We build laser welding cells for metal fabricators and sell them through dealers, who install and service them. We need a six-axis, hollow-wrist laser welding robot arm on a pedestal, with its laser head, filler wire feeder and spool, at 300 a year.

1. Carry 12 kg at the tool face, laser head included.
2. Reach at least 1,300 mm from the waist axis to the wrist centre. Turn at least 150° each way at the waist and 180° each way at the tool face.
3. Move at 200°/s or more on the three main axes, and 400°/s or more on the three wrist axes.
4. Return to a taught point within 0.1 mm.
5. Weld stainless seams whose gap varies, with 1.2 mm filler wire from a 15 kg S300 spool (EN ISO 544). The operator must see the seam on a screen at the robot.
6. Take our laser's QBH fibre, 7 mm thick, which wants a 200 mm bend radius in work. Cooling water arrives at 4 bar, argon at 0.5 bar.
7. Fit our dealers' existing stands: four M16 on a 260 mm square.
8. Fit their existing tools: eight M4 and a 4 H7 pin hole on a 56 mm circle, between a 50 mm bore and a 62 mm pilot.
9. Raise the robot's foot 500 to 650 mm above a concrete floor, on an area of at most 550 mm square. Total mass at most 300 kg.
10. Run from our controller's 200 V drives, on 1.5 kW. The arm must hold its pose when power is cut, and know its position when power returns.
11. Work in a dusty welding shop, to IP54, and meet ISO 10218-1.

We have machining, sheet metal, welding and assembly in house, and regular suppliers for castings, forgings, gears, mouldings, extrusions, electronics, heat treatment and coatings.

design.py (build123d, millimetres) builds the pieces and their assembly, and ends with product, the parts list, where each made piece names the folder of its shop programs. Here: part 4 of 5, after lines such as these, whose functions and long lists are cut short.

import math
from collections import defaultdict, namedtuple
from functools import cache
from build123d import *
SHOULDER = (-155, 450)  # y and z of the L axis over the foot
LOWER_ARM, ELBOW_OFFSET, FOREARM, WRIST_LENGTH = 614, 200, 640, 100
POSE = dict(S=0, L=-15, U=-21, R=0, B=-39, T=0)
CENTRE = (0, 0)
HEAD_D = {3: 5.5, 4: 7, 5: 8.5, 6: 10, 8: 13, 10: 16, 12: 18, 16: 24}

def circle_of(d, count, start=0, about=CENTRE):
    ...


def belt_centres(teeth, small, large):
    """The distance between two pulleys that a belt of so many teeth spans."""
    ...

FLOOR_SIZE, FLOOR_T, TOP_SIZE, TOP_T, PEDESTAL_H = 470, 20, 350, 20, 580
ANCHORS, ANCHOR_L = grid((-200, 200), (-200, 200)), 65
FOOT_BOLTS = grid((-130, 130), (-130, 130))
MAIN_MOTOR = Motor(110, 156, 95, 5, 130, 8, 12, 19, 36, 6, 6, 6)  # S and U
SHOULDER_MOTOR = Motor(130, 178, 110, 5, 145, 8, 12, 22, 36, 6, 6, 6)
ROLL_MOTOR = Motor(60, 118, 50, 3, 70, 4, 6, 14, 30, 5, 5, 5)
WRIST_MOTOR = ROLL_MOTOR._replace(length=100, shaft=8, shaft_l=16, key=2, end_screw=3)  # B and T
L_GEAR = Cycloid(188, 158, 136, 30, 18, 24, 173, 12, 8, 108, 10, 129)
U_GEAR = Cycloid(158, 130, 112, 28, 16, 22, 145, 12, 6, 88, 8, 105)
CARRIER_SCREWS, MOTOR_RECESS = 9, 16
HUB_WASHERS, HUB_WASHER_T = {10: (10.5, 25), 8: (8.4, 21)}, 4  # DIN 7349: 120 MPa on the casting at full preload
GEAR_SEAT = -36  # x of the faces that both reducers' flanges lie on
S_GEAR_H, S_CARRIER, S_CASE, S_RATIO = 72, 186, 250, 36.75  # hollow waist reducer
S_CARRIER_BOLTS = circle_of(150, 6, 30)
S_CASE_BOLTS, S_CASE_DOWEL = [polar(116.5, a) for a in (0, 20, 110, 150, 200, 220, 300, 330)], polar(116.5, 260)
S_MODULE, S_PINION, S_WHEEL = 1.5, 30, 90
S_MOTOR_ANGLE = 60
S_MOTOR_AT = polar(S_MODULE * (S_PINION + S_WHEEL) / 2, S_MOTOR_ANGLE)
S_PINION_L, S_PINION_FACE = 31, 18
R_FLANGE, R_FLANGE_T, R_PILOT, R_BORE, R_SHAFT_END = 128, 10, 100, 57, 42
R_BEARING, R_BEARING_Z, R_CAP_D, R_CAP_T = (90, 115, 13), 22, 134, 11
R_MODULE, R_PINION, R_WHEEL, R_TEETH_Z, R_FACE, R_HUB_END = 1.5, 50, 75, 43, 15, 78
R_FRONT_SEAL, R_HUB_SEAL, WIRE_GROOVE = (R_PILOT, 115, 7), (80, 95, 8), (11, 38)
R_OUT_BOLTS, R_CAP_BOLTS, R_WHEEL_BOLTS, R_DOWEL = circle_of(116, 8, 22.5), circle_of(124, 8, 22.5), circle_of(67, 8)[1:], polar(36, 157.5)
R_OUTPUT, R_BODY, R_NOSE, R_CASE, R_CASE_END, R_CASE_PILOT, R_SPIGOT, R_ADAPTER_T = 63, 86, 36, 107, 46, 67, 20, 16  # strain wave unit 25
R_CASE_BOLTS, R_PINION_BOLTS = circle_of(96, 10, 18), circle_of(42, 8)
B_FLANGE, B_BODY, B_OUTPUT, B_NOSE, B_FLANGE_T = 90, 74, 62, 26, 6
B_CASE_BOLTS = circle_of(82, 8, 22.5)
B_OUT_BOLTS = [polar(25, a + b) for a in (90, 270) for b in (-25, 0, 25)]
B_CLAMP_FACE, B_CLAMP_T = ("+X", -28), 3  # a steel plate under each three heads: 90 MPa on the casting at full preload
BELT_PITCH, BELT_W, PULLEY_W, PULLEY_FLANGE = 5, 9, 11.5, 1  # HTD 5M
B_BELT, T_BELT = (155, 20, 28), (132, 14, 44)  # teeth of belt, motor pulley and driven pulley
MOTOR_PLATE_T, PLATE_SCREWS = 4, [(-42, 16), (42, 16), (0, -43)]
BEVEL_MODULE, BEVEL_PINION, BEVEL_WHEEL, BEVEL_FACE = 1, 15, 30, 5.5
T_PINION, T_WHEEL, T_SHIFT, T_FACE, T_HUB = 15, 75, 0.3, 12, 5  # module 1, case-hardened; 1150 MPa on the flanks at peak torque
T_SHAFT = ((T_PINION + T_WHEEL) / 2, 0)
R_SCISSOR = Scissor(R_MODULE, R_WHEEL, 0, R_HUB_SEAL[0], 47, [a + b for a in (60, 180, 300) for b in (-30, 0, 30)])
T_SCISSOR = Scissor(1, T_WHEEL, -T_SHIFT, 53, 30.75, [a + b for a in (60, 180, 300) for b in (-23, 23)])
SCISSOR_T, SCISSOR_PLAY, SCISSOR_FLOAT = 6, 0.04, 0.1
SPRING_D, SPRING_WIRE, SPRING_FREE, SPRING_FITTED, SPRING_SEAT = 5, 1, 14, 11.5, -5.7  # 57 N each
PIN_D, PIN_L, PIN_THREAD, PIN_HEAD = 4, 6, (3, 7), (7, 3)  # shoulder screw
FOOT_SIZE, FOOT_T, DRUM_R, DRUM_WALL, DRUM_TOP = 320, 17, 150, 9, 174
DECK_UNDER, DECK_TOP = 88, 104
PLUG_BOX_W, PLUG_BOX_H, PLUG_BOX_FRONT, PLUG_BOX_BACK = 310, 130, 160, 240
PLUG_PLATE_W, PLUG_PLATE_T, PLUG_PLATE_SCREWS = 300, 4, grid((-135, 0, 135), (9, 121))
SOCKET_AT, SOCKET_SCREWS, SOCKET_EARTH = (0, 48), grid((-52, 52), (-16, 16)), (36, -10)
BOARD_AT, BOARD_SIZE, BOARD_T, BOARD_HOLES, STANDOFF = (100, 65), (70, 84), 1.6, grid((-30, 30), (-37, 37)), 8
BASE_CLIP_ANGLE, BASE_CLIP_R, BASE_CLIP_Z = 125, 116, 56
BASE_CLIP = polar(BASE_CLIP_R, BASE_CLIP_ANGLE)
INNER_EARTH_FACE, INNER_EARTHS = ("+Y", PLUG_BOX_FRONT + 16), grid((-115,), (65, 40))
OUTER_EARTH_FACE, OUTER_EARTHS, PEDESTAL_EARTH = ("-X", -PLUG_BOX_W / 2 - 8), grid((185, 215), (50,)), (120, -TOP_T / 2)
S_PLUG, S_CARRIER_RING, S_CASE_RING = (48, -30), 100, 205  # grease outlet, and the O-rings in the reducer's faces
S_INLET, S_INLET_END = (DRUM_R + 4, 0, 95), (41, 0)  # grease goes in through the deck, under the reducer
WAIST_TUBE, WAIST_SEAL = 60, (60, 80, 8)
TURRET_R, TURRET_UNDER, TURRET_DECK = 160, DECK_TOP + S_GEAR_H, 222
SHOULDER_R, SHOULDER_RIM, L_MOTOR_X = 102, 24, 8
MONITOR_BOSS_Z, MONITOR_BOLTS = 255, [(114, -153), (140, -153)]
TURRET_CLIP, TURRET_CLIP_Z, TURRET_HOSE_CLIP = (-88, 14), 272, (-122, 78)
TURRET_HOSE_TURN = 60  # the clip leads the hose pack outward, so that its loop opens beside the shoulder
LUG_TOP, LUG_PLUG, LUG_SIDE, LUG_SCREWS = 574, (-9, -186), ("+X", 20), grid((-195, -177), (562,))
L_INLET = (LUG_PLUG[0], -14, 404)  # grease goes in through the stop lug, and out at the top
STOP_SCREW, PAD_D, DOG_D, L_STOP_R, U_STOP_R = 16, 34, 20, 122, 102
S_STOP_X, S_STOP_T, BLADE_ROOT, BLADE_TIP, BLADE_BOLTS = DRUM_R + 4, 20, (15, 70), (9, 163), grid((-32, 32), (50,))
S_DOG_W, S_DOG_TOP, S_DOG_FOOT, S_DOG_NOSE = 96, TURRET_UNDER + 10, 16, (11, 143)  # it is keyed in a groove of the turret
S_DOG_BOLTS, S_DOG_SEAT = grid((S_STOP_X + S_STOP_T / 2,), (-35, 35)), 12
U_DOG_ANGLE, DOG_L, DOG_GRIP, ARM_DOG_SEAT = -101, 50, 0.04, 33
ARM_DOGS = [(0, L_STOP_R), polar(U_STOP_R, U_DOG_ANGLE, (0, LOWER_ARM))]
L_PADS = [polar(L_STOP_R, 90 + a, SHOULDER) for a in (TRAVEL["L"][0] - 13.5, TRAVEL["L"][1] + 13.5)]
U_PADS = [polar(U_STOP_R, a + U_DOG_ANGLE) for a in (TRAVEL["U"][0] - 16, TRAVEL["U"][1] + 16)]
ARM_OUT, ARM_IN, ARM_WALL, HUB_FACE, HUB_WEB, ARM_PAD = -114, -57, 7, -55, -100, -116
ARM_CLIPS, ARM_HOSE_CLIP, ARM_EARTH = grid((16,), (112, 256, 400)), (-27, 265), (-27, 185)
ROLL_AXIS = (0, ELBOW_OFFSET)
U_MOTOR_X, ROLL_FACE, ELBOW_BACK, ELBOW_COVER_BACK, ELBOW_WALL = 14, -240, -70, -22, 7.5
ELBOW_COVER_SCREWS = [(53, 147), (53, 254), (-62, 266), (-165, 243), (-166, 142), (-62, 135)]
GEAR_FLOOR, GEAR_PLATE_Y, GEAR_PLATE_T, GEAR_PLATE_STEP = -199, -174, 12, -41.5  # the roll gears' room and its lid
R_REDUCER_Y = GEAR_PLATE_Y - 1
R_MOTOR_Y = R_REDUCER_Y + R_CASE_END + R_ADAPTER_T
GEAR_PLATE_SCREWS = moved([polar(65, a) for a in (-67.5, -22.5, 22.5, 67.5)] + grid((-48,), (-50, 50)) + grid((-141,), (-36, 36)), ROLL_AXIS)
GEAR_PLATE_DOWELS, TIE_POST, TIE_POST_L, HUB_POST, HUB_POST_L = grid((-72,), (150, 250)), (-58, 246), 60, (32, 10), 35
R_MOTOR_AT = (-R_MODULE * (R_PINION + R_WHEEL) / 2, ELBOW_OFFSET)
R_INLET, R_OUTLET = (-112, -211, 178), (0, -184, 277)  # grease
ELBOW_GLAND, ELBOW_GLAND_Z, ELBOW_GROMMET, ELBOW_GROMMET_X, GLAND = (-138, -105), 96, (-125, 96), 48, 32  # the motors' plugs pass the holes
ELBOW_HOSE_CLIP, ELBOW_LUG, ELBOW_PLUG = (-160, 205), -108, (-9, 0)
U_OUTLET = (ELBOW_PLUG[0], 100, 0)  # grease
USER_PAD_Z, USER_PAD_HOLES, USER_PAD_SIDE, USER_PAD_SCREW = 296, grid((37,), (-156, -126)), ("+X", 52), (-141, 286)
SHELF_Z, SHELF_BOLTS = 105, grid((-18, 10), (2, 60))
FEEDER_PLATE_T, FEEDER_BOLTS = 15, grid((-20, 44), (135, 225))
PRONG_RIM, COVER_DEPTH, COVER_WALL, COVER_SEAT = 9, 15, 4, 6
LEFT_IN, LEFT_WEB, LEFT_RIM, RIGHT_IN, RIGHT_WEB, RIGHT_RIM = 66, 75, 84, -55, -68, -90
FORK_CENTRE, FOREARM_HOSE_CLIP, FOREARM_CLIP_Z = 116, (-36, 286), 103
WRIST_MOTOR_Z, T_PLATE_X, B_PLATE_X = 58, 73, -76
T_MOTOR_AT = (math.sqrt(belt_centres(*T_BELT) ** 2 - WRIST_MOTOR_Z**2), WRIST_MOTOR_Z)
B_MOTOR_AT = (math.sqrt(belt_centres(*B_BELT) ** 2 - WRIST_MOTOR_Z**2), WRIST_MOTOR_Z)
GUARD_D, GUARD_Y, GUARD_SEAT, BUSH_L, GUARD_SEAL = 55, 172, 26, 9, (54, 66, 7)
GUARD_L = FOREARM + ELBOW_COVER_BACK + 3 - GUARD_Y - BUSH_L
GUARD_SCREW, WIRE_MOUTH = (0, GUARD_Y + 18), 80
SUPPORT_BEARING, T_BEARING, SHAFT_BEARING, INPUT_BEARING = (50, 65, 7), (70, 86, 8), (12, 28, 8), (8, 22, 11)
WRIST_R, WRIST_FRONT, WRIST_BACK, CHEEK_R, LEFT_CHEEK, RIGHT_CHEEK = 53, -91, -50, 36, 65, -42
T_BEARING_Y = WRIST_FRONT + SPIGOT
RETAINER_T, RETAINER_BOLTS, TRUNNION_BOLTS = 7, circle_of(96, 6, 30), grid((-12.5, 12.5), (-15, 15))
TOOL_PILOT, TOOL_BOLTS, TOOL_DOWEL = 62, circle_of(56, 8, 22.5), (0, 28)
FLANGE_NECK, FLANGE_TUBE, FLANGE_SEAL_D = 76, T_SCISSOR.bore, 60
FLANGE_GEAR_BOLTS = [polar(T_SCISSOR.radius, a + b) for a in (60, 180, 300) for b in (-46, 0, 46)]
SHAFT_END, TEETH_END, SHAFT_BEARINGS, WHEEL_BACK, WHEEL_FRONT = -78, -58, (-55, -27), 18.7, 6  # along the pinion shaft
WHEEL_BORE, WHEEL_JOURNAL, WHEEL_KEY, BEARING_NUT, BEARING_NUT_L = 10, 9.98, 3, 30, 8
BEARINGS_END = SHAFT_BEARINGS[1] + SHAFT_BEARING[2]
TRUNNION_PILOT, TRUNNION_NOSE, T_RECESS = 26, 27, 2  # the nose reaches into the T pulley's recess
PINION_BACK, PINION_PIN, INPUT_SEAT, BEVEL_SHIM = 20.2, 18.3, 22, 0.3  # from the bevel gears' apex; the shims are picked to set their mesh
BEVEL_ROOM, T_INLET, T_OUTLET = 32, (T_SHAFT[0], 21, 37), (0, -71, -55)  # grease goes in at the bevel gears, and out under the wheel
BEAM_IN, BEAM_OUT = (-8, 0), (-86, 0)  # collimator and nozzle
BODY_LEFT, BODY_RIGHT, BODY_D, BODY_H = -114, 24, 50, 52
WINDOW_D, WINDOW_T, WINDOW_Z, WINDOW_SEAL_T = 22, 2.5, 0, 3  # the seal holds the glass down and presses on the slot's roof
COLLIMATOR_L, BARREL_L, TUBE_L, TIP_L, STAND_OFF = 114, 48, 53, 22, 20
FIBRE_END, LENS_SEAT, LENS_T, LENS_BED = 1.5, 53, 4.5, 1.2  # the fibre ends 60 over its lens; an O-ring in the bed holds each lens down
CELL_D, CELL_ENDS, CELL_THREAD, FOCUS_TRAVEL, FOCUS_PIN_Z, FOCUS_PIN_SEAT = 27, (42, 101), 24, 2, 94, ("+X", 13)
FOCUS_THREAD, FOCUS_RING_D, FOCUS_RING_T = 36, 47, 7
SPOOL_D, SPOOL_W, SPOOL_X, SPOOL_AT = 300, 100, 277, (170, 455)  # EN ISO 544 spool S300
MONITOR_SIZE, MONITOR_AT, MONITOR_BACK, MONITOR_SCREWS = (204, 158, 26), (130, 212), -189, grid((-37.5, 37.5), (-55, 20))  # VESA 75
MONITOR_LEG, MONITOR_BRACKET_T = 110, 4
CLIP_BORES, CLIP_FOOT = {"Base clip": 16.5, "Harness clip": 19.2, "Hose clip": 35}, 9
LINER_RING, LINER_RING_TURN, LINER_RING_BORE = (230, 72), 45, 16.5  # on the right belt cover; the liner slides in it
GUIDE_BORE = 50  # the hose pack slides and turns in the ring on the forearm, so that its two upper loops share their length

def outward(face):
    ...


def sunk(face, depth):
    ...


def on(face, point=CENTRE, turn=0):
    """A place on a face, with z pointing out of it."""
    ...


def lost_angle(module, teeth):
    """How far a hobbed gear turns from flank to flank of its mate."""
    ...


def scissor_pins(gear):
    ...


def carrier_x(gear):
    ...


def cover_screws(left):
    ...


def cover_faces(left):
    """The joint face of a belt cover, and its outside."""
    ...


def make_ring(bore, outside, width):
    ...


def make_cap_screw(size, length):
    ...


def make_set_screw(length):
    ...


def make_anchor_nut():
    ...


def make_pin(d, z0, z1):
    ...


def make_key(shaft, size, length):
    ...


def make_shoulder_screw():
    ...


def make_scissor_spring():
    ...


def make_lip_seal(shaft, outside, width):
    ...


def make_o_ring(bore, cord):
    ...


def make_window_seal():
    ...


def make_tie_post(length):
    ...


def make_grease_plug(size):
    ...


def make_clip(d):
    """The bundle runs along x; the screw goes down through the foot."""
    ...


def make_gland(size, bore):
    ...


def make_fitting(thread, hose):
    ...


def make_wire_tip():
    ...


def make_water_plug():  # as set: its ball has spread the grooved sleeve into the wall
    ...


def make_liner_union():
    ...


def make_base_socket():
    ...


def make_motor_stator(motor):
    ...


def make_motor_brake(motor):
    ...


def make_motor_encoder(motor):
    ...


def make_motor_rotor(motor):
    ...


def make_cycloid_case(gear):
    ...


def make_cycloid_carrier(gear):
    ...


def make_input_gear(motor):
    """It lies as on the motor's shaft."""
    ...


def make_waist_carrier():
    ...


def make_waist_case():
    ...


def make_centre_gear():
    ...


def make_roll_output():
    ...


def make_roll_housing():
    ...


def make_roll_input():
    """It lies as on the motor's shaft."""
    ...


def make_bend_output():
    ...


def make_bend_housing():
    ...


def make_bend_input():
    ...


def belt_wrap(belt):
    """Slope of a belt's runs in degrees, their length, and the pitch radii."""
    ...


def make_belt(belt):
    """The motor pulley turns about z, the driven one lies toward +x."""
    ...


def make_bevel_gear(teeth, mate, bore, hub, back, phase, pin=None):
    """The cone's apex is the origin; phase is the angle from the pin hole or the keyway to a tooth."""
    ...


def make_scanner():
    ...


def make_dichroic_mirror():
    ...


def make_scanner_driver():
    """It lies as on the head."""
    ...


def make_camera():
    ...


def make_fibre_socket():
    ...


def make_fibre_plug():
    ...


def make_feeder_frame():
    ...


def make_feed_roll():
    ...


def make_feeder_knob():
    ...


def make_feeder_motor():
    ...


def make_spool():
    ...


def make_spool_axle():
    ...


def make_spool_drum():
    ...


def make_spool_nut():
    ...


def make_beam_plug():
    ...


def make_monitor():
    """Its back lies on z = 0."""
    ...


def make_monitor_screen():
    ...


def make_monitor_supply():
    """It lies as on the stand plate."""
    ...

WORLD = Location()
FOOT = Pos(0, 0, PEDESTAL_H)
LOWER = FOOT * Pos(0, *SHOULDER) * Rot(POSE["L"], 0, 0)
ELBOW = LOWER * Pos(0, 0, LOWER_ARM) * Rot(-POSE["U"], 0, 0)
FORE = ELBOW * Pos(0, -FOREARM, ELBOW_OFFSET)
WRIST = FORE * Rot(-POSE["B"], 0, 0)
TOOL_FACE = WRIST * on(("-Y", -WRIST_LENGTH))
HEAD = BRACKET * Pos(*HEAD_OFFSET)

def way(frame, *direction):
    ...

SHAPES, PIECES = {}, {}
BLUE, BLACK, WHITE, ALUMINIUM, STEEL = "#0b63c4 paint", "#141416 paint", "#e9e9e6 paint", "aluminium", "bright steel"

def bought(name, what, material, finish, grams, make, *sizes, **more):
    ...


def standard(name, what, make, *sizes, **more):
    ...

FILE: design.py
def list_bought_pieces():
    for name, motor, what, grams in (("Main motor", MAIN_MOTOR, "1 kW, 4.8 N m, up to 5000 rpm, 110 frame, shaft oil seal", 5600),
                                     ("Shoulder motor", SHOULDER_MOTOR, "1.6 kW, 7.6 N m, up to 5000 rpm, 130 frame, shaft oil seal", 8600),
                                     ("Roll motor", ROLL_MOTOR, "400 W, 1.27 N m, up to 6000 rpm, 60 frame, shaft oil seal, short shaft to order", 1700),
                                     ("Wrist motor", WRIST_MOTOR, "200 W, 0.64 N m, up to 6000 rpm, 60 frame, short shaft to order", 1300)):
        what = f"AC servo motor 200 V {what}, with 24 V spring brake and absolute encoder"
        for part, make, finish, share in (("stator", make_motor_stator, BLACK, 0.56), ("rotor", make_motor_rotor, STEEL, 0.2),
                                          ("brake", make_motor_brake, BLACK, 0.19), ("encoder", make_motor_encoder, BLACK, 0.05)):
            bought(f"{name} {part}", what, "steel", finish, round(grams * share), make, motor)
    what = "hollow cycloidal reducer size 100C, 36.75 to 1, 980 N m, with main bearings, seals and centre gear"
    bought("S reducer carrier", what, "alloy steel", STEEL, 12000, make_waist_carrier)
    bought("S reducer case", what, "alloy steel", "grey steel", 6200, make_waist_case)
    bought("S reducer centre gear", what, "alloy steel", STEEL, 2300, make_centre_gear)
    for axis, gear, motor, size, grams in (("L", L_GEAR, SHOULDER_MOTOR, "80N, 784", 9300), ("U", U_GEAR, MAIN_MOTOR, "42N, 412", 6300)):
        what = f"cycloidal reducer size {size} N m, {gear.ratio} to 1, with main bearings, seal and input gear"
        bought(f"{axis} reducer case", what, "alloy steel", BLUE, round(0.35 * grams), make_cycloid_case, gear)
        bought(f"{axis} reducer carrier", what, "alloy steel", STEEL, round(0.65 * grams), make_cycloid_carrier, gear)
        bought(f"{axis} reducer input gear", what, "alloy steel", STEEL, 200, make_input_gear, motor)
    what = "strain wave reducer, high-torque unit 25 for motor mounting, 50 to 1, 51 N m, peak 127, with crossed roller bearing and seal"
    bought("R reducer output", what, "alloy steel", STEEL, 500, make_roll_output)
    bought("R reducer housing", what, "alloy steel", "grey steel", 850, make_roll_housing)
    bought("R wave generator", what, "alloy steel", STEEL, 190, make_roll_input)
    what = "strain wave reducer, unit 20 with input shaft, 50 to 1, 33 N m, with crossed roller bearing"
    bought("B reducer output", what, "alloy steel", STEEL, 330, make_bend_output)
    bought("B reducer housing", what, "alloy steel", "grey steel", 650, make_bend_housing)
    bought("B wave generator", what, "alloy steel", STEEL, 130, make_bend_input)
    for axis, belt in (("B", B_BELT), ("T", T_BELT)):
        bought(f"{axis} belt", f"timing belt round-tooth 5 mm, 9 wide, endless, {belt[0] * BELT_PITCH} long", "rubber", "black rubber", belt[0] // 6,
               make_belt, belt, flexible=True)
    bought("Bevel wheel", "straight bevel gear module 1, 30 teeth, case-hardened and lapped", "alloy steel", STEEL, 24, make_bevel_gear, BEVEL_WHEEL,
           BEVEL_PINION, WHEEL_BORE, 17, WHEEL_BACK, 180 / BEVEL_WHEEL - lost_angle(1, T_PINION) / 2)
    bought("Bevel pinion", "straight bevel gear module 1, 15 teeth, case-hardened and lapped", "alloy steel", STEEL, 7, make_bevel_gear, BEVEL_PINION,
           BEVEL_WHEEL, 6, 12, PINION_BACK, -3, PINION_PIN)
    for name, what, (bore, outside, width), grams in (("Support bearing", "thin section ball bearing 6810-2RS, 50 x 65 x 7", SUPPORT_BEARING, 26),
                                                      ("Flange bearing", "thin crossed roller bearing 70 x 86 x 8", T_BEARING, 54),
                                                      ("Roll bearing", "crossed roller bearing, series 18, 90 x 115 x 13", R_BEARING, 200),
                                                      ("Input bearing", "double row angular contact ball bearing 30/8-2RS, 8 x 22 x 11",
                                                       INPUT_BEARING, 10)):
        bought(f"{name} inner ring", what, "bearing steel", STEEL, grams, make_ring, bore, (bore + outside) / 2 - 0.2, width)
        bought(f"{name} outer ring", what, "bearing steel", STEEL, grams, make_ring, (bore + outside) / 2 + 0.2, outside, width)
    standard("Shaft bearing inner ring", "BEARING 6001", make_ring, SHAFT_BEARING[0], 17.1, SHAFT_BEARING[2])
    standard("Shaft bearing outer ring", "BEARING 6001", make_ring, 17.7, *SHAFT_BEARING[1:])
    between = SHAFT_BEARINGS[1] - SHAFT_BEARINGS[0] - SHAFT_BEARING[2]
    bought("Bearing spacer", "spacer sleeve 12 x 16 x 20, ends ground", "steel", STEEL, 14, make_ring, 12.1, 16, between)
    bought("Outer spacer", "spacer sleeve 24 x 28 x 20, ends ground", "steel", STEEL, 25, make_ring, 24, 27.9, between)
    bought("Pinion spacer", "spacer sleeve 12 x 16 x 3", "steel", STEEL, 2, make_ring, 12.1, 16, SHAFT_BEARINGS[0] - TEETH_END)
    bought("Wheel shim", "shim ring DIN 988 10 x 16 x 0.3", "steel", STEEL, 0.3, make_ring, WHEEL_BORE + 0.1, 16, BEVEL_SHIM)
    bought("Wheel key", "parallel key DIN 6885 A 3 x 3 x 10", "steel", STEEL, 0.7, make_key, WHEEL_BORE, WHEEL_KEY, 10)
    bought("Wheel washer", "large washer 4.3 x 14 x 1.5", "steel", "zinc steel", 1.6, make_ring, 4.3, 14, 1.5)
    bought("Scissor spring", f"compression spring {SPRING_WIRE} x {SPRING_D}, {SPRING_FREE} free length, 23 N/mm, ends ground", "spring steel", STEEL, 0.7,
           make_scissor_spring)
    bought("Shoulder screw", "shoulder screw 4 x 6, M3, 12.9", "alloy steel 12.9", "blackened steel", 1.7, make_shoulder_screw)
    bought("Support ring", "spacer ring 50 x 57 x 3", "steel", STEEL, 13, make_ring, 50.1, 57, LEFT_WEB - SUPPORT_BEARING[2] - LEFT_CHEEK)
    bought("Bevel shim", "shim ring DIN 988 8 x 14 x 0.3", "steel", STEEL, 0.2, make_ring, 8.1, 14, BEVEL_SHIM)
    bought("Shim ring", "shim ring DIN 988 8 x 14 x 2", "steel", STEEL, 1.6, make_ring, 8.1, 14, T_RECESS)
    bought("Parallel key", "parallel key DIN 6885 A 2 x 2 x 8", "steel", STEEL, 0.2, make_key, WRIST_MOTOR.shaft, WRIST_MOTOR.key, 8)
    bought("Cross pin", "coiled spring pin ISO 8748 2 x 12, heavy duty", "spring steel", "blackened steel", 0.3, make_pin, 2.08, -6, 6)
    bought("Dowel", "dowel pin ISO 8734 5 m6 x 12", "steel", STEEL, 1.8, make_pin, 5.01, -6, 6)
    bought("Flange dowel", "dowel pin ISO 8734 4 m6 x 10", "steel", STEEL, 1, make_pin, 4.01, -5, 5)
    bought("Turret dowel", "dowel pin ISO 8734 8 m6 x 24", "steel", STEEL, 9.4, make_pin, 8.01, -12, 12)
    for name, size, grams in (("Turret washer", 10, 13), ("L hub washer", L_GEAR.out_screw, 13), ("U hub washer", U_GEAR.out_screw, 9)):
        bought(name, f"heavy washer DIN 7349 for M{size}, hardened", "steel", "blackened steel", grams, make_ring, *HUB_WASHERS[size], HUB_WASHER_T)
    bought("Pulley washer", "large washer 3.2 x 12 x 1", "steel", "zinc steel", 0.8, make_ring, 3.2, 12, 1)
    bought("Generator washer", "large washer 5.3 x 20 x 1.5", "steel", "zinc steel", 3.4, make_ring, 5.3, 20, 1.5)
    bought("Earth lock washer", "serrated lock washer DIN 6798 A 5.3", "spring steel", "zinc steel", 0.3, make_ring, 5.3, 10, 1)
    bought("Pinion washer", "large washer 6.4 x 28 x 2", "steel", "zinc steel", 9, make_ring, 6.4, 28, 2)
    for name, sizes in (("Waist seal", WAIST_SEAL), ("Flange seal", (FLANGE_NECK, 86, 4)), ("Flange inner seal", (FLANGE_TUBE, FLANGE_SEAL_D, 4)),
                        ("Roll seal", R_FRONT_SEAL), ("Roll hub seal", R_HUB_SEAL), ("Guard seal", GUARD_SEAL)):
        bought(name, "rotary shaft seal {} x {} x {}, nbr".format(*sizes), "rubber NBR", "black rubber", 12, make_lip_seal, *sizes)
    for name, bore, cord in (("Main motor O-ring", 92, 1.5), ("Shoulder motor O-ring", 107, 1.5), ("L reducer O-ring", 154, 2),
                             ("U reducer O-ring", 126, 2), ("S carrier O-ring", S_CARRIER_RING, 2), ("S case O-ring", S_CASE_RING, 2),
                             ("Lens O-ring", 26.6, 1.5), ("Collimator O-ring", 16.6, 1.5)):
        standard(name, f"ORING {bore + 0.4:g}x{cord}", make_o_ring, bore + 0.4, cord)
    bought("Sealing cap", "sealing cap 32 x 6, nbr", "rubber NBR", "black rubber", 8, make_pin, BEVEL_ROOM, -6, 0)
    bought("Window seal", "sealing ring for protective windows 18 x 22.3 x 3, fkm", "rubber FKM", "black rubber", 0.7, make_window_seal)
    bought("Grease plug", "screw plug DIN 908 M10x1, thread precoated with sealant", "steel", "zinc steel", 8, make_grease_plug, 10)
    bought("Wrist grease plug", "screw plug DIN 908 M8x1, thread precoated with sealant", "steel", "zinc steel", 5, make_grease_plug, 8)
    bought("Stop pad", "polyurethane buffer sleeve 23.5 x 34 x 16, 90 Shore A", "rubber", "black rubber", 9, make_ring, HEAD_D[STOP_SCREW] - 0.5,
           PAD_D, STOP_SCREW)
    for name, bore in CLIP_BORES.items():
        bought(name, f"conduit clip with hinged lid, {bore} mm", "PA6", "black plastic", bore // 3, make_clip, bore)
    bought("Harness gland", "split conduit gland M32x1.5, for 19 mm", "PA6", "black plastic", 22, make_gland, GLAND, CLIP_BORES["Harness clip"])
    bought("Motor gland", "split conduit gland M32x1.5, for 14 mm", "PA6", "black plastic", 24, make_gland, GLAND, 14)
    bought("Hose guide", "sliding ring for dress packs, 50 mm, with hinged lid", "PA6", "black plastic", 20, make_clip, GUIDE_BORE)
    bought("Liner ring", "sliding ring with hinged lid, 16.5 mm", "PA6", "black plastic", 5, make_clip, LINER_RING_BORE)
    for name, length in (("Tie post", TIE_POST_L), ("Hub tie post", HUB_POST_L)):
        bought(name, f"hexagon spacer M5 x {length}, male end", "steel", "zinc steel", round(0.45 * length), make_tie_post, length)
    bought("Base socket", "modular heavy-duty bulkhead connector 400 V, 12 contacts of 40 A, 48 of 10 A and earth, with plug-in rear", "aluminium",
           "grey paint", 320, make_base_socket)
    standard("Standoff", "STANDOFF M3x12", make_ring, 3, 4.2, STANDOFF + PLUG_PLATE_T)
    standard("Anchor stud", f"ROD M12x{ANCHOR_L}", make_pin, 12, -ANCHOR_L, 0, finish="brass")
    standard("Anchor nut", "ISO4032 M12", make_anchor_nut, finish="brass")
    standard("Anchor washer", "ISO7089 M12", make_ring, 13, 24, 2.5)
    standard("Foot washer", "ISO7089 M16", make_ring, 17, 30, 3, finish="blackened steel")
    standard("Blanking screw", "ISO4762 M6x8", make_cap_screw, 6, 8, finish="zinc steel")
    standard("Stay washer", "ISO7089 M6", make_ring, 6.4, 12, 1.6)
    standard("Slide washer", "ISO7089 M5", make_ring, 5.3, 10, 1)
    standard("Short set screw", "ISO4026 M4x5", make_set_screw, 5)
    standard("Long set screw", "ISO4026 M4x8", make_set_screw, 8)
    standard("Guard set screw", "ISO4026 M4x12", make_set_screw, 12)
    bought("Water plug", "ball expander sealing plug 5 x 5.5, for cross drillings, 300 bar", "stainless steel", "stainless steel", 0.7, make_water_plug)
    bought("Wire tip", "wire feed tip M4 for 1.2 wire, bore 1.3", "copper", "copper", 3, make_wire_tip)
    bought("Scanner", "galvanometer scanner with 1080 nm mirror, 15 V", "aluminium", ALUMINIUM, 220, make_scanner)
    bought("Dichroic mirror", "dichroic mirror 1080 nm in its mount", "aluminium", ALUMINIUM, 45, make_dichroic_mirror)
    bought("Scanner driver", "scanner driver 24 V 30 W with shield gas valve", "aluminium", "#c9cacc paint", 380, make_scanner_driver)
    bought("Camera", "seam camera 12 V with lens tube", "aluminium", "black paint", 310, make_camera)
    bought("Fibre socket", "QBH fibre connector, water-cooled", "stainless steel", "stainless steel", 230, make_fibre_socket)
    bought("Fibre plug", "QBH fibre connector, water-cooled", "stainless steel", "chrome", 260, make_fibre_plug)
    bought("Collimating lens", "fused silica lens 20 x 4.5, f 60", "glass", "clear", 3, make_pin, 20, 0, LENS_T)
    bought("Focus lens", "fused silica lens 30 x 4, f 190", "glass", "clear", 6, make_pin, 30, -4, 0)
    bought("Protective window", "fused silica window 22 x 2.5", "glass", "clear", 2, make_pin, WINDOW_D, WINDOW_Z, WINDOW_Z + WINDOW_T)
    bought("Hose fitting", "push-in fitting M5 for 6 mm hose, with sealing ring", "brass", "nickel", 6, make_fitting, 5, 6)
    bought("Shield gas fitting", "push-in fitting M6 for 8 mm hose", "brass", "nickel", 9, make_fitting, 6, 8)
    bought("Liner union", "push-in reducing union 8 to 6, with gripping collets", "brass", "brass", 16, make_liner_union)
    bought("Liner fitting", "push-in fitting M10 for 8 mm liner", "brass", "brass", 14, make_fitting, 10, 8)
    what = "four-roll wire feeder with gear motor 24 V 60 W"
    bought("Feeder frame", what, "aluminium", "#c4c6c6 paint", 1700, make_feeder_frame)
    bought("Feed roll", what, "steel", STEEL, 80, make_feed_roll)
    bought("Feeder knob", what, "PA6", "black plastic", 40, make_feeder_knob)
    bought("Feeder motor", what, "steel", "zinc steel", 1100, make_feeder_motor)
    what = "spool S300 with 15 kg of stainless filler wire 1.2"
    bought("Spool", what, "PS", "#eeeae6 plastic", 750, make_spool)
    bought("Filler wire", what, "stainless steel", "stainless steel", 15000, make_ring, 184, 262, SPOOL_W - 10)
    what = "spool hub 50 mm with friction brake"
    bought("Spool axle", what, "steel", WHITE, 650, make_spool_axle)
    bought("Spool drum", what, "PA6", "black plastic", 220, make_spool_drum)
    bought("Spool nut", "spool nut 44 x 3", "PA6", "black plastic", 60, make_spool_nut)
    bought("Beam plug", "tube plug 80 x 60", "LDPE", "#e9e9e6 plastic", 25, make_beam_plug)
    bought("Monitor", "8 inch seam monitor 12 V 8 W", "ABS", "#1b1b1d plastic", 480, make_monitor)
    bought("Monitor screen", "8 inch seam monitor 12 V 8 W", "glass", "#23292e paint", 140, make_monitor_screen)
    bought("Monitor supply", "converter 24 V to 12 V 30 W with video amplifier", "aluminium", "#e8901a paint", 300, make_monitor_supply)


# ================================================================ copies and the order of assembly
PLACES, BODIES, WHERE, JOINS, EARTH_SCREWS = defaultdict(list), defaultdict(list), {}, [], {}
FLIP = Rot(180, 0, 0)


def fit(name, body, place):
    PLACES[name].append(place)
    copy = f"{name}-{len(PLACES[name])}"
    BODIES[body].append(copy)
    WHERE[copy] = place
    return copy


def put(*copies, side=(0, 0, 1), travel=60):
    """A step that brings copies in from that side of the first one."""
    return [{"put": list(copies), "from": way(WHERE[copies[0]], *side), "travel": travel}]


BELOW = (0, 0, -1)


def group(name, order, frame, side=(0, 0, 1), travel=150):
    return [{"group": name, "steps": order}, {"put": ["@" + name], "from": way(frame, *side), "travel": travel}]


def screws(size, length, body, frame, face, points=(CENTRE,), travel=0):
    # Class 12.9 with threadlocker, which also seals the holes of the S and L motors toward the grease; it has no join
    name = f"Screw M{size}x{length}"
    if name not in PIECES:
        standard(name, f"ISO4762 M{size}x{length}", make_cap_screw, size, length, finish="blackened steel")
    return put(*[fit(name, body, frame * on(face, p)) for p in points], travel=travel or length + 10)


def screws_on(washer, thickness, size, length, body, frame, face, points):
    return put(*[fit(washer, body, frame * on(face, p)) for p in points], travel=20) + screws(size, length, body, frame, sunk(face, -thickness), points)


def pressed(copy, *into):
    JOINS.extend([copy, other, "press"] for other in into)
    return copy


def clip(name, body, place, screw_length=12):
    return put(fit(name, body, place)) + screws(5, screw_length, body, place, ("+Z", 3))


def dowels(body, frame, face, points, into, name="Dowel"):
    return put(*[pressed(fit(name, body, frame * on(face, p)), into) for p in points], travel=15)


def plug(body, frame, point, out, name="Grease plug"):
    return put(fit(name, body, frame * Plane(point, z_dir=out).location), travel=20)


def stop_dog(body, place, into):
    return put(pressed(fit("Stop dog", body, place), into), travel=40)


def stop_pad(body, place):
    """The head of a cap screw takes the dog's blow, through a sleeve that is stretched over it."""
    (screw,) = screws(STOP_SCREW, 30, body, place, ("+Z", 0))
    return [screw] + put(pressed(fit("Stop pad", body, place), *screw["put"]), travel=20)


def servo(name, axis, body, place, turn=0):
    return put(*[fit(f"{name} {part}", body, place) for part in ("stator", "brake", "encoder")],
               fit(f"{name} rotor", f"{axis} rotor", place * Rot(0, 0, turn)))


def end_screw(body, place, motor=WRIST_MOTOR):
    washer, thickness, length = {3: ("Pulley washer", 1, 8), 5: ("Generator washer", 1.5, 12)}[motor.end_screw]
    return put(fit(washer, body, place)) + screws(motor.end_screw, length, body, place, ("+Z", thickness))


def bearing(name, inner_body, outer_body, place, shaft, seat, **step):
    return put(pressed(fit(f"{name} inner ring", inner_body, place), shaft), pressed(fit(f"{name} outer ring", outer_body, place), seat), **step)


PLUG_PLATE = FOOT * on(("+Y", PLUG_BOX_BACK), turn=180)
SOCKET = PLUG_PLATE * Pos(*SOCKET_AT, PLUG_PLATE_T)
BOARD = FOOT * on(("-Y", PLUG_BOX_BACK - STANDOFF), BOARD_AT)
EARTHS = {"base": FOOT * on(INNER_EARTH_FACE, INNER_EARTHS[0]), "lower arm": LOWER * on(("-X", ARM_PAD), ARM_EARTH, -90),
          "arm bond": FOOT * on(INNER_EARTH_FACE, INNER_EARTHS[1]), "socket": SOCKET * on(("-Z", -18), SOCKET_EARTH),
          "outer": FOOT * on(OUTER_EARTH_FACE, OUTER_EARTHS[0], 180), "pedestal": FOOT * on(("-X", -TOP_SIZE / 2), PEDESTAL_EARTH, 90),
          "site": FOOT * on(OUTER_EARTH_FACE, OUTER_EARTHS[1])}
MOTORS = dict(S=FOOT * on(("+Z", TURRET_DECK), S_MOTOR_AT, S_MOTOR_ANGLE + 180), L=FOOT * on(("+X", L_MOTOR_X), SHOULDER, -90),
              U=ELBOW * on(("+X", U_MOTOR_X), turn=90),
              R=ELBOW * on(("+Y", R_MOTOR_Y), R_MOTOR_AT, -90), B=FORE * on(("+X", B_PLATE_X), B_MOTOR_AT, 90),
              T=FORE * on(("-X", T_PLATE_X), T_MOTOR_AT))
ROLL_GEAR, BEND_GEAR = ELBOW * on(("+Y", ROLL_FACE), ROLL_AXIS), FORE * on(("-X", RIGHT_CHEEK))
ROLL_REDUCER = ELBOW * on(("+Y", R_REDUCER_Y), R_MOTOR_AT)
APEX = FORE * on(("+X", T_SHAFT[0]), turn=-POSE["B"])
SPOOL = FOOT * on(("+X", SPOOL_X), SPOOL_AT)
FEEDER = ELBOW * Pos(0, 0, SHELF_Z + FEEDER_PLATE_T)
FOCUS = HEAD * Pos(*BEAM_OUT, -BODY_H / 2)
FIBRE = HEAD * Pos(*BEAM_IN, BODY_H / 2 + COLLIMATOR_L)
MONITOR = FOOT * on(("-Y", MONITOR_BACK), MONITOR_AT)


def earth_screw(name, body="base", terminal=1):
    """A ring terminal of that thickness lies under its washer, on bare metal."""
    order = screws_on("Earth lock washer", 1, 5, 10, body, EARTHS[name], ("+Z", terminal), [CENTRE])
    (EARTH_SCREWS[name],) = order[-1]["put"]
    return order


def pedestal_steps():
    JOINS.extend([["Column-1", "Floor plate-1", "weld"], ["Top plate-1", "Column-1", "weld"]])  # MAG fillets
    order = put(fit("Floor plate", "base", WORLD)) + put(fit("Column", "base", Pos(0, 0, FLOOR_T))) + put(fit("Top plate", "base", Pos(0, 0, PEDESTAL_H - TOP_T)))
    # The studs go on 110 into the concrete; they end at the floor here
    for name, z in (("Anchor stud", ANCHOR_L), ("Anchor washer", FLOOR_T), ("Anchor nut", FLOOR_T + 2.5)):
        order += put(*[fit(name, "base", Pos(*p, z)) for p in ANCHORS], travel=70)
    return order

def waist_steps():
    deck, motor = FOOT * Pos(0, 0, DECK_TOP), MOTORS["S"]
    order = put(fit("Base", "base", FOOT)) + put(pressed(fit("Waist tube", "base", deck), "Base-1"), travel=100)
    order += put(fit("S carrier O-ring", "base", deck * Pos(0, 0, 0.8)), travel=140)
    order += put(fit("S reducer carrier", "base", deck), fit("S reducer case", "turret", deck), fit("S reducer centre gear", "S centre gear", deck),
                 travel=140)
    order += screws(12, 35, "base", FOOT, ("-Z", DECK_UNDER + 1.5), S_CARRIER_BOLTS) + plug("base", FOOT, S_INLET, (1, 0, 0))
    order += clip("Base clip", "base", FOOT * on(("-Z", BASE_CLIP_Z), BASE_CLIP, BASE_CLIP_ANGLE + 90))
    order += put(fit("Waist stop", "base", FOOT * on(("-X", -S_STOP_X), turn=180)))
    order += screws(STOP_SCREW, 40, "base", FOOT, ("-X", -S_STOP_X - S_STOP_T), BLADE_BOLTS)
    order += dowels("turret", FOOT, ("+Z", TURRET_UNDER), [S_CASE_DOWEL], "S reducer case-1", "Turret dowel")
    order += put(fit("S case O-ring", "turret", deck * Pos(0, 0, S_GEAR_H - 0.8)))
    order += group("turret", put(fit("Turret", "turret", FOOT)) + put(pressed(fit("Waist seal", "turret", FOOT * on(("-Z", 214))), "Turret-1"))
                   + put(fit("Waist dog", "turret", FOOT), side=BELOW)
                   + screws(8, 30, "turret", FOOT, ("-Z", S_DOG_TOP - S_DOG_SEAT), S_DOG_BOLTS), FOOT)
    order += screws_on("Turret washer", HUB_WASHER_T, 10, 70, "turret", FOOT, ("+Z", TURRET_DECK), S_CASE_BOLTS)
    order += put(fit("Grease plug", "turret", FOOT * on(("+Z", TURRET_DECK), S_PLUG)))
    pinion = motor * Pos(0, 0, -MAIN_MOTOR.shoulder - S_PINION_L) * Rot(0, 0, 180 / S_PINION)
    order += group("S motor", servo("Main motor", "S", "turret", motor,
                                    180 / S_PINION) + put(fit("Main motor O-ring", "turret", motor * Pos(0, 0, -3)), side=BELOW)
                   + put(fit("Waist pinion", "S rotor", pinion),
                         side=BELOW) + put(fit("Pinion washer", "S rotor", pinion * FLIP)) + screws(6, 16, "S rotor", pinion, ("-Z", -2)), motor)
    order += screws(8, 25, "turret", motor, ("+Z", MAIN_MOTOR.flange), circle_of(MAIN_MOTOR.pcd, 4, 45))
    order += clip("Harness clip", "turret", FOOT * on(("+Z", TURRET_CLIP_Z), TURRET_CLIP))
    return order + clip("Hose clip", "turret", FOOT * on(("+Z", TURRET_DECK), TURRET_HOSE_CLIP, TURRET_HOSE_TURN))


def setting_up_steps(arm):
    """The arm is built and wired with its base open from below, and then set on the pedestal."""
    order = group("arm", arm, FOOT)
    for x, y in FOOT_BOLTS:  # these come in from the side, under the turret
        for step in put(fit("Foot washer", "base", FOOT * Pos(x, y, FOOT_T))) + screws(16, 40, "base", FOOT, ("+Z", FOOT_T + 3), [(x, y)]):
            order.append({"put": step["put"], "path": [[0, 0, 45], [x, 0, 0]]})
    order += earth_screw("outer") + earth_screw("pedestal") + earth_screw("site", terminal=0)
    bracket = FOOT * on(("+Y", MONITOR_BACK), (MONITOR_AT[0], MONITOR_BOSS_Z + MONITOR_BRACKET_T - MONITOR_LEG), 90)
    order += group("monitor", put(fit("Monitor", "turret", MONITOR),
                                  fit("Monitor screen", "turret", MONITOR)) + put(fit("Monitor bracket", "turret", bracket))
                   + screws(4, 10, "turret", MONITOR, ("-Z", -MONITOR_BRACKET_T), MONITOR_SCREWS), MONITOR)
    return order + screws(6, 16, "turret", FOOT, ("+Z", MONITOR_BOSS_Z + MONITOR_BRACKET_T), MONITOR_BOLTS)


def cycloid_steps(axis, gear, frame, about, case_body, pads):
    place = frame * on(("+X", carrier_x(gear)), about)
    arm = LOWER * on(("+X", carrier_x(gear)), (0, LOWER_ARM * (axis == "U")))
    unit = put(fit(f"{axis} reducer case", case_body, place), fit(f"{axis} reducer carrier", "lower arm", arm))
    unit += put(fit(f"{axis} reducer O-ring", case_body, place * Pos(0, 0, gear.nose + gear.flange + 9.35)))
    return (group(f"{axis} reducer", unit, place, BELOW)
            + screws(gear.screw, {8: 35, 6: 30}[gear.screw], case_body, place, ("-Z", gear.nose), circle_of(gear.pcd, gear.screws, 15))
            + [step for p in pads for step in stop_pad(case_body, frame * on(("-X", GEAR_SEAT), p))])


def hub_screws(axis, about, gear):
    return screws_on(f"{axis} hub washer", HUB_WASHER_T, gear.out_screw, 40, "lower arm", LOWER, ("-X", HUB_WEB),
                     circle_of(gear.out_pcd, CARRIER_SCREWS, 0, about))


def main_motor_steps(axis, name, motor, body):
    place, rotor = MOTORS[axis], f"{axis} rotor"
    unit = servo(name, axis, body, place) + put(fit(f"{name} O-ring", body, place * Pos(0, 0, -3)), side=BELOW)
    unit += put(fit(f"{axis} reducer input gear", rotor, place), side=BELOW) + screws(6, 20, rotor, place, ("-Z", -motor.shaft_l - 10))
    return group(f"{axis} motor", unit, place) + screws(8, 25, body, place, ("+Z", motor.flange), circle_of(motor.pcd, 4, 45))


def arm_steps():
    order = cycloid_steps("L", L_GEAR, FOOT, SHOULDER, "turret", L_PADS) + main_motor_steps("L", "Shoulder motor", SHOULDER_MOTOR, "turret")
    arm = put(fit("Lower arm", "lower arm", LOWER))
    for point in ARM_DOGS:
        arm += stop_dog("lower arm", LOWER * on(("+X", HUB_FACE - ARM_DOG_SEAT), point), "Lower arm-1")
    order += group("lower arm", arm, LOWER, (-1, 0, 0)) + hub_screws("L", CENTRE, L_GEAR)
    order += group("elbow", put(fit("Elbow housing", "elbow", ELBOW)) + cycloid_steps("U", U_GEAR, ELBOW, CENTRE, "elbow", U_PADS), ELBOW, (1, 0, 0))
    order += hub_screws("U", (0, LOWER_ARM), U_GEAR) + main_motor_steps("U", "Main motor", MAIN_MOTOR, "elbow")
    order += put(fit("Grease plug", "turret", FOOT * on(("+Z", LUG_TOP), LUG_PLUG))) + put(fit("Grease plug", "elbow", ELBOW * on(("-Z", ELBOW_LUG), ELBOW_PLUG)))
    order += plug("turret", FOOT, L_INLET, (0, 1, 0)) + plug("elbow", ELBOW, U_OUTLET, (0, 1, 0))
    order += plug("elbow", ELBOW, R_INLET, (0, -1, 0)) + plug("elbow", ELBOW, R_OUTLET, (0, 0, 1))
    for body, frame, face, points in (("turret", FOOT, LUG_SIDE, LUG_SCREWS), ("elbow", ELBOW, ("+Z", USER_PAD_Z), USER_PAD_HOLES),
                                      ("elbow", ELBOW, USER_PAD_SIDE, [USER_PAD_SCREW])):  # they keep the user's threads clean
        order += put(*[fit("Blanking screw", body, frame * on(face, p)) for p in points], travel=20)
    for point in ARM_CLIPS:
        order += clip("Harness clip", "lower arm", LOWER * on(("-X", ARM_PAD), point, 90))
    return order


def scissor_steps(name, gear, body, back):
    springs = [fit("Scissor spring", body, back * Rot(0, 0, angle) * on(("+Y", 0), (gear.radius, 0))) for angle in gear.springs]
    order = [{"put": springs, "from": way(back), "travel": 30}]
    order += put(fit(f"{name} scissor gear", body, back * Pos(0, 0, SCISSOR_T) * Rot(0, 0, lost_angle(gear.module, gear.teeth)) * FLIP), side=BELOW)
    return order + put(*[fit("Shoulder screw", body, back * Pos(*p, SCISSOR_T - PIN_L - PIN_HEAD[1])) for p in scissor_pins(gear)], travel=40)


def pinion_shaft_steps(housing):
    """The bearings are pressed in by their outer rings, and clamped; then the bevel wheel goes on."""
    body, shaft = "T pinion shaft", WRIST * on(("+Y", 0), T_SHAFT) * Rot(0, 0, -lost_angle(1, T_PINION) / 2)
    front, rear = (shaft * Pos(0, 0, z) for z in SHAFT_BEARINGS)
    unit = put(fit("Pinion shaft", body, shaft)) + put(fit("Pinion spacer", body, shaft * Pos(0, 0, TEETH_END)))
    unit += bearing("Shaft bearing", body, "wrist", front, "Pinion shaft-1", housing)
    unit += put(*[fit(name, on_body, front * Pos(0, 0, SHAFT_BEARING[2])) for name, on_body in (("Bearing spacer", body), ("Outer spacer", "wrist"))])
    unit += bearing("Shaft bearing", body, "wrist", rear, "Pinion shaft-1", housing)
    unit += put(fit("Wheel shim", body, shaft * Pos(0, 0, BEARINGS_END)))
    unit += put(fit("Wheel key", body, shaft * Pos(0, 0, -(WHEEL_BACK + WHEEL_FRONT) / 2)), side=(1, 0, 0))
    order = group("pinion shaft", unit, shaft) + put(fit("Bearing nut", "wrist", shaft * Pos(0, 0, BEARINGS_END)))
    order += put(fit("Bevel wheel", body, shaft * FLIP), side=BELOW) + screws_on("Wheel washer", 1.5, 4, 10, body, shaft, ("+Z", -WHEEL_FRONT), [CENTRE])
    return order + put(pressed(fit("Sealing cap", "wrist", shaft * Pos(0, 0, CHEEK_R - 4)), housing))


def wrist_steps():
    housing, front = "Wrist housing-1", WRIST * on(("-Y", T_BEARING_Y))
    order = put(fit("Wrist housing", "wrist", WRIST)) + put(pressed(fit("Flange inner seal", "wrist", front * Pos(0, 0, -36)), housing))
    order += pinion_shaft_steps(housing)
    gear, width = WRIST * on(("+Y", T_BEARING_Y + T_BEARING[2])), T_HUB + T_FACE
    unit = put(fit("Tool flange", "flange", TOOL_FACE)) + dowels("flange", TOOL_FACE, ("+Z", 0), [TOOL_DOWEL], "Tool flange-1", "Flange dowel")
    unit += bearing("Flange bearing", "flange", "wrist", front * FLIP, "Tool flange-1", housing)
    unit += put(fit("Flange gear", "flange", gear)) + screws(3, 20, "flange", gear, ("+Z", width - 3.3), FLANGE_GEAR_BOLTS)
    order += group("flange", unit + scissor_steps("Flange", T_SCISSOR, "flange", gear * Pos(0, 0, width)), front)
    order += put(fit("Retainer", "wrist", front)) + screws(3, 10, "wrist", front, ("+Z", RETAINER_T - 3.5), RETAINER_BOLTS)
    order += put(pressed(fit("Flange seal", "wrist", front * on(("-Z", RETAINER_T))), "Retainer-1"), side=BELOW)
    return order + plug("wrist", WRIST, T_INLET, (0, 0, 1), "Wrist grease plug") + plug("wrist", WRIST, T_OUTLET, BELOW, "Wrist grease plug")


def belt_steps(axis, belt, name, body, plate_place, driven_body, driven_axis):
    """A small motor on its sliding plate, its belt and the driven pulley. Gives the steps of these three, and the place of the pulley's outer face."""
    motor, rotor = MOTORS[axis], f"{axis} rotor"
    toward = (motor.inverse() * driven_axis).position
    plane = motor * Pos(0, 0, -ROLL_MOTOR.shoulder) * Rot(0, 0, math.degrees(math.atan2(toward.Y, toward.X))) * FLIP
    slope, run, r1, r2 = belt_wrap(belt)
    small = plane * Rot(0, 0, 90 + slope + 180 / belt[1])
    large = plane * Pos(belt_centres(*belt), 0, PULLEY_W) * Rot(0, 0, 90 + slope + math.degrees((run - BELT_PITCH / 2) / r2)) * FLIP
    key = way(motor.inverse() * small, 1, 0, 0)
    unit = servo(name, axis, body, motor, math.degrees(math.atan2(key[1], key[0])))
    unit += [{"put": [fit("Motor plate", body, plate_place)], "from": way(plane),
              "travel": 30}] + screws(4, 10, body, motor, ("+Z", ROLL_MOTOR.flange), circle_of(ROLL_MOTOR.pcd, 4, 45))
    unit += put(fit(f"{axis} motor pulley", rotor, small)) + end_screw(rotor, small * Pos(0, 0, PULLEY_W))
    mounted = group(f"{axis} motor", unit, plate_place) + screws(4, 12, body, plate_place, ("+Z", MOTOR_PLATE_T), PLATE_SCREWS)
    strap = [{"put": [fit(f"{axis} belt", body, plane * Pos(0, 0, (PULLEY_W - BELT_W) / 2))], "from": way(plate_place), "travel": 120}]
    return mounted, strap, [{"put": [fit(f"{axis} driven pulley", driven_body, large)], "from": way(plate_place), "travel": 120}], large * FLIP


def forearm_steps():
    *b_belt, b_face = belt_steps("B", B_BELT, "Wrist motor", "forearm", FORE * on(("-X", B_PLATE_X), B_MOTOR_AT, 180), "B wave generator", BEND_GEAR)
    *t_belt, t_face = belt_steps("T", T_BELT, "Wrist motor", "forearm", FORE * on(("+X", T_PLATE_X), T_MOTOR_AT), "T input shaft", APEX)
    order = put(fit("Forearm", "forearm", FORE)) + put(pressed(fit("Exit bush", "forearm", FORE * on(("-Y", GUARD_Y))), "Forearm-1"), travel=250)
    order += group("wrist", wrist_steps(), FORE, (0, -1, 0))
    generator = b_face * Pos(0, 0, B_PLATE_X - WRIST_MOTOR.shoulder - PULLEY_W - RIGHT_CHEEK)
    order += put(fit("B reducer housing", "forearm", BEND_GEAR), fit("B reducer output", "wrist", WRIST * on(("-X", RIGHT_CHEEK))),
                 fit("B wave generator", "B wave generator", generator))
    order += screws(4, 16, "forearm", BEND_GEAR, ("+Z", B_NOSE + B_FLANGE_T), B_CASE_BOLTS)
    for turn in (0, 180):
        order += put(fit("Bend clamp plate", "wrist", WRIST * on(B_CLAMP_FACE, turn=turn)), side=(0, 1, 0))
    order += screws(5, 25, "wrist", WRIST, sunk(B_CLAMP_FACE, -B_CLAMP_T), B_OUT_BOLTS, 140)
    trunnion = WRIST * on(("+X", LEFT_CHEEK))
    shaft = t_face * Pos(0, 0, T_SHAFT[0] - T_PLATE_X - WRIST_MOTOR.shoulder - PULLEY_W)
    order += put(fit("Support ring", "wrist", trunnion))
    order += bearing("Support bearing", "wrist", "forearm", FORE * on(("+X", LEFT_WEB - SUPPORT_BEARING[2])), "Trunnion-1", "Forearm-1")
    unit = put(fit("Trunnion", "wrist", trunnion))
    unit += bearing("Input bearing", "T input shaft", "wrist", shaft * Pos(0, 0, INPUT_SEAT), "Input shaft-1", "Trunnion-1", side=BELOW)
    unit += group("input shaft", put(fit("Input shaft", "T input shaft", shaft)) + put(fit("Bevel pinion", "T input shaft", shaft), side=BELOW)
                  + put(pressed(fit("Cross pin", "T input shaft", shaft * on(("+X", 0), (0, PINION_PIN))), "Input shaft-1", "Bevel pinion-1"))
                  + put(fit("Bevel shim", "T input shaft", shaft * Pos(0, 0, INPUT_SEAT - BEVEL_SHIM))), shaft, BELOW)
    unit += put(fit("Shim ring", "T input shaft", t_face * Pos(0, 0, -PULLEY_W))) + put(fit("Parallel key", "T input shaft",
                                                                                            t_face * Pos(0, 0, -5.4)), side=(1, 0, 0))
    order += group("trunnion", unit, trunnion) + screws(4, 16, "wrist", trunnion, ("+Z", 8), TRUNNION_BOLTS)
    order += sum(b_belt, []) + end_screw("B wave generator", b_face) + sum(t_belt, []) + end_screw("T input shaft", t_face)
    return roll_steps(order)


def roll_drive_steps():
    """Gear plate, reducer, pinion and motor, built on the bench."""
    motor, output = MOTORS["R"], ROLL_REDUCER * Rot(0, 0, 90 / R_PINION - lost_angle(R_MODULE, R_PINION) / 2)
    pinion = output * Pos(0, 0, ROLL_FACE + R_TEETH_Z - R_REDUCER_Y)
    order = put(fit("Gear plate", "elbow", ELBOW))
    order += put(pressed(fit("Roll hub seal", "elbow", ELBOW * on(("-Y", GEAR_PLATE_Y + R_HUB_SEAL[2]), ROLL_AXIS)), "Gear plate-1"))
    order += put(fit("R reducer housing", "elbow", ROLL_REDUCER), fit("R reducer output", "R pinion", output))
    order += put(fit("Roll pinion", "R pinion", pinion), side=BELOW) + screws(8, 25, "R pinion", pinion, ("-Z", 8.5), R_PINION_BOLTS)
    unit = servo("Roll motor", "R", "elbow", motor) + put(fit("Motor adapter", "elbow", ROLL_REDUCER * Pos(0, 0, R_CASE_END)), side=BELOW)
    unit += screws(4, 12, "elbow", motor, ("+Z", ROLL_MOTOR.flange), circle_of(ROLL_MOTOR.pcd, 4, 45))
    unit += put(fit("R wave generator", "R rotor", motor), side=BELOW) + end_screw("R rotor", motor * on(("-Z", -ROLL_MOTOR.shaft_l - 0.5)), ROLL_MOTOR)
    order += group("R motor", unit, motor) + screws(5, 35, "elbow", ROLL_REDUCER, ("+Z", R_CASE_END + R_ADAPTER_T), R_CASE_BOLTS)
    return order + put(fit("Tie post", "elbow", ELBOW * on(("+Y", R_REDUCER_Y + R_NOSE), TIE_POST)))


def roll_steps(forearm):
    shaft, cap = ROLL_GEAR * Rot(0, 0, 90), ROLL_GEAR * on(("-Z", R_BEARING_Z))
    forearm += put(fit("Roll shaft", "forearm", shaft)) + screws(5, 16, "forearm", shaft, ("+Z", R_FLANGE_T - 5), R_OUT_BOLTS)
    forearm += dowels("forearm", shaft, ("+Z", R_SHAFT_END - 1.5), [R_DOWEL], "Roll shaft-1")
    order = bearing("Roll bearing", "forearm", "elbow", cap * FLIP, "Roll shaft-1", "Elbow housing-1", side=BELOW)
    order += put(fit("Roll cap", "elbow", cap)) + screws(4, 16, "elbow", cap, ("+Z", R_CAP_T - 4), R_CAP_BOLTS)
    order += put(pressed(fit("Roll seal", "elbow", cap * on(("-Z", R_CAP_T))), "Roll cap-1"), side=BELOW)
    order += group("forearm", forearm, ROLL_GEAR, BELOW)
    wheel = put(fit("Roll wheel", "forearm", shaft)) + scissor_steps("Roll", R_SCISSOR, "forearm", shaft * Pos(0, 0, R_TEETH_Z + R_FACE))
    order += group("roll wheel", wheel, shaft) + screws(5, 50, "forearm", shaft, ("+Z", R_HUB_END), R_WHEEL_BOLTS, 150)
    order += put(fit("Hub tie post", "forearm", shaft * Pos(*HUB_POST, R_HUB_END)))
    order += dowels("elbow", ELBOW, ("+Y", GEAR_PLATE_Y), GEAR_PLATE_DOWELS, "Elbow housing-1")
    order += group("R drive", roll_drive_steps(), ROLL_GEAR) + screws(5, 20, "elbow", ELBOW, ("+Y", GEAR_PLATE_Y + GEAR_PLATE_T), GEAR_PLATE_SCREWS)
    order += put(fit("Conduit guard", "forearm", FORE * on(("+Y", GUARD_Y + BUSH_L))), travel=GUARD_L + 20)
    return order + put(fit("Guard set screw", "forearm", FORE * on(("-Z", -GUARD_SEAL[0] / 2 - 12), GUARD_SCREW)))


def cover_steps():
    # Plates, caps, cast covers and the conduit guard go on a bead of liquid gasket, and the standoffs are self-clinching
    unit = put(fit("Connector plate", "base", PLUG_PLATE))
    unit += put(*[pressed(fit("Standoff", "base", BOARD * Pos(*p, -STANDOFF - PLUG_PLATE_T)), "Connector plate-1") for p in BOARD_HOLES], side=BELOW)
    unit += put(fit("Backup board", "base", BOARD)) + screws(3, 8, "base", BOARD, ("+Z", BOARD_T), BOARD_HOLES)
    unit += put(fit("Base socket", "base", SOCKET)) + screws(4, 8, "base", SOCKET, ("+Z", 4), SOCKET_SCREWS) + earth_screw("socket")
    order = put(fit("Harness gland", "elbow", ELBOW * on(("-Z", ELBOW_GLAND_Z), ELBOW_GLAND)), travel=15)
    order += put(fit("Motor gland", "elbow", ELBOW * on(("+X", ELBOW_GROMMET_X), ELBOW_GROMMET)), travel=15)
    order += earth_screw("base") + earth_screw("arm bond") + earth_screw("lower arm", "lower arm")
    order += group("connector plate", unit, PLUG_PLATE) + screws(5, 10, "base", PLUG_PLATE, ("+Z", PLUG_PLATE_T), PLUG_PLATE_SCREWS)
    order += clip("Hose clip", "lower arm", LOWER * on(("-X", ARM_PAD), ARM_HOSE_CLIP, 90))
    back = ("+Y", ELBOW_COVER_BACK + 1)
    bush = ELBOW * on(back, ROLL_AXIS)
    unit = put(fit("Elbow cover", "elbow", ELBOW)) + put(pressed(fit("Entry bush", "elbow", bush), "Elbow cover-1"))
    for name, z in (("Guard bush", -5), ("Guard seal", -12)):
        unit += put(pressed(fit(name, "elbow", bush * Pos(0, 0, z)), "Entry bush-1"), side=BELOW)
    order += group("elbow cover", unit, bush)
    order += screws(4, 40, "elbow", ELBOW, sunk(back, 17), ELBOW_COVER_SCREWS) + clip("Hose clip", "elbow", ELBOW * on(back, ELBOW_HOSE_CLIP, 72), 8)
    for name, left in (("Left belt cover", True), ("Right belt cover", False)):
        outside = cover_faces(left)[1]
        order += put(fit(name, "forearm", FORE), side=tuple(outward(outside)))
        order += screws(4, 16, "forearm", FORE, sunk(outside, COVER_SEAT), cover_screws(left))
    order += clip("Liner ring", "forearm", FORE * on(cover_faces(False)[1], LINER_RING, LINER_RING_TURN))
    return order + clip("Hose guide", "forearm", FORE * on(("+Z", FOREARM_CLIP_Z), FOREARM_HOSE_CLIP, 90))


def collimator_steps(body, place):
    cell = put(fit("Lens cell", body, place))
    for name, z in (("Collimating lens", LENS_SEAT), ("Collimator O-ring", LENS_SEAT - LENS_BED / 2), ("Lens sleeve", 0)):
        cell += put(fit(name, body, place * Pos(0, 0, z)), side=BELOW)
    lower, upper = (put(fit("Focus ring", body, place * Pos(0, 0, FOCUS_PIN_Z + z))) for z in (-PIN_HEAD[0] / 2 - FOCUS_RING_T, PIN_HEAD[0] / 2))
    order = put(fit("Collimator", body, place)) + lower + group("lens cell", cell, place, BELOW)
    return order + put(fit("Shoulder screw", body, place * on(FOCUS_PIN_SEAT, (0, FOCUS_PIN_Z)))) + upper
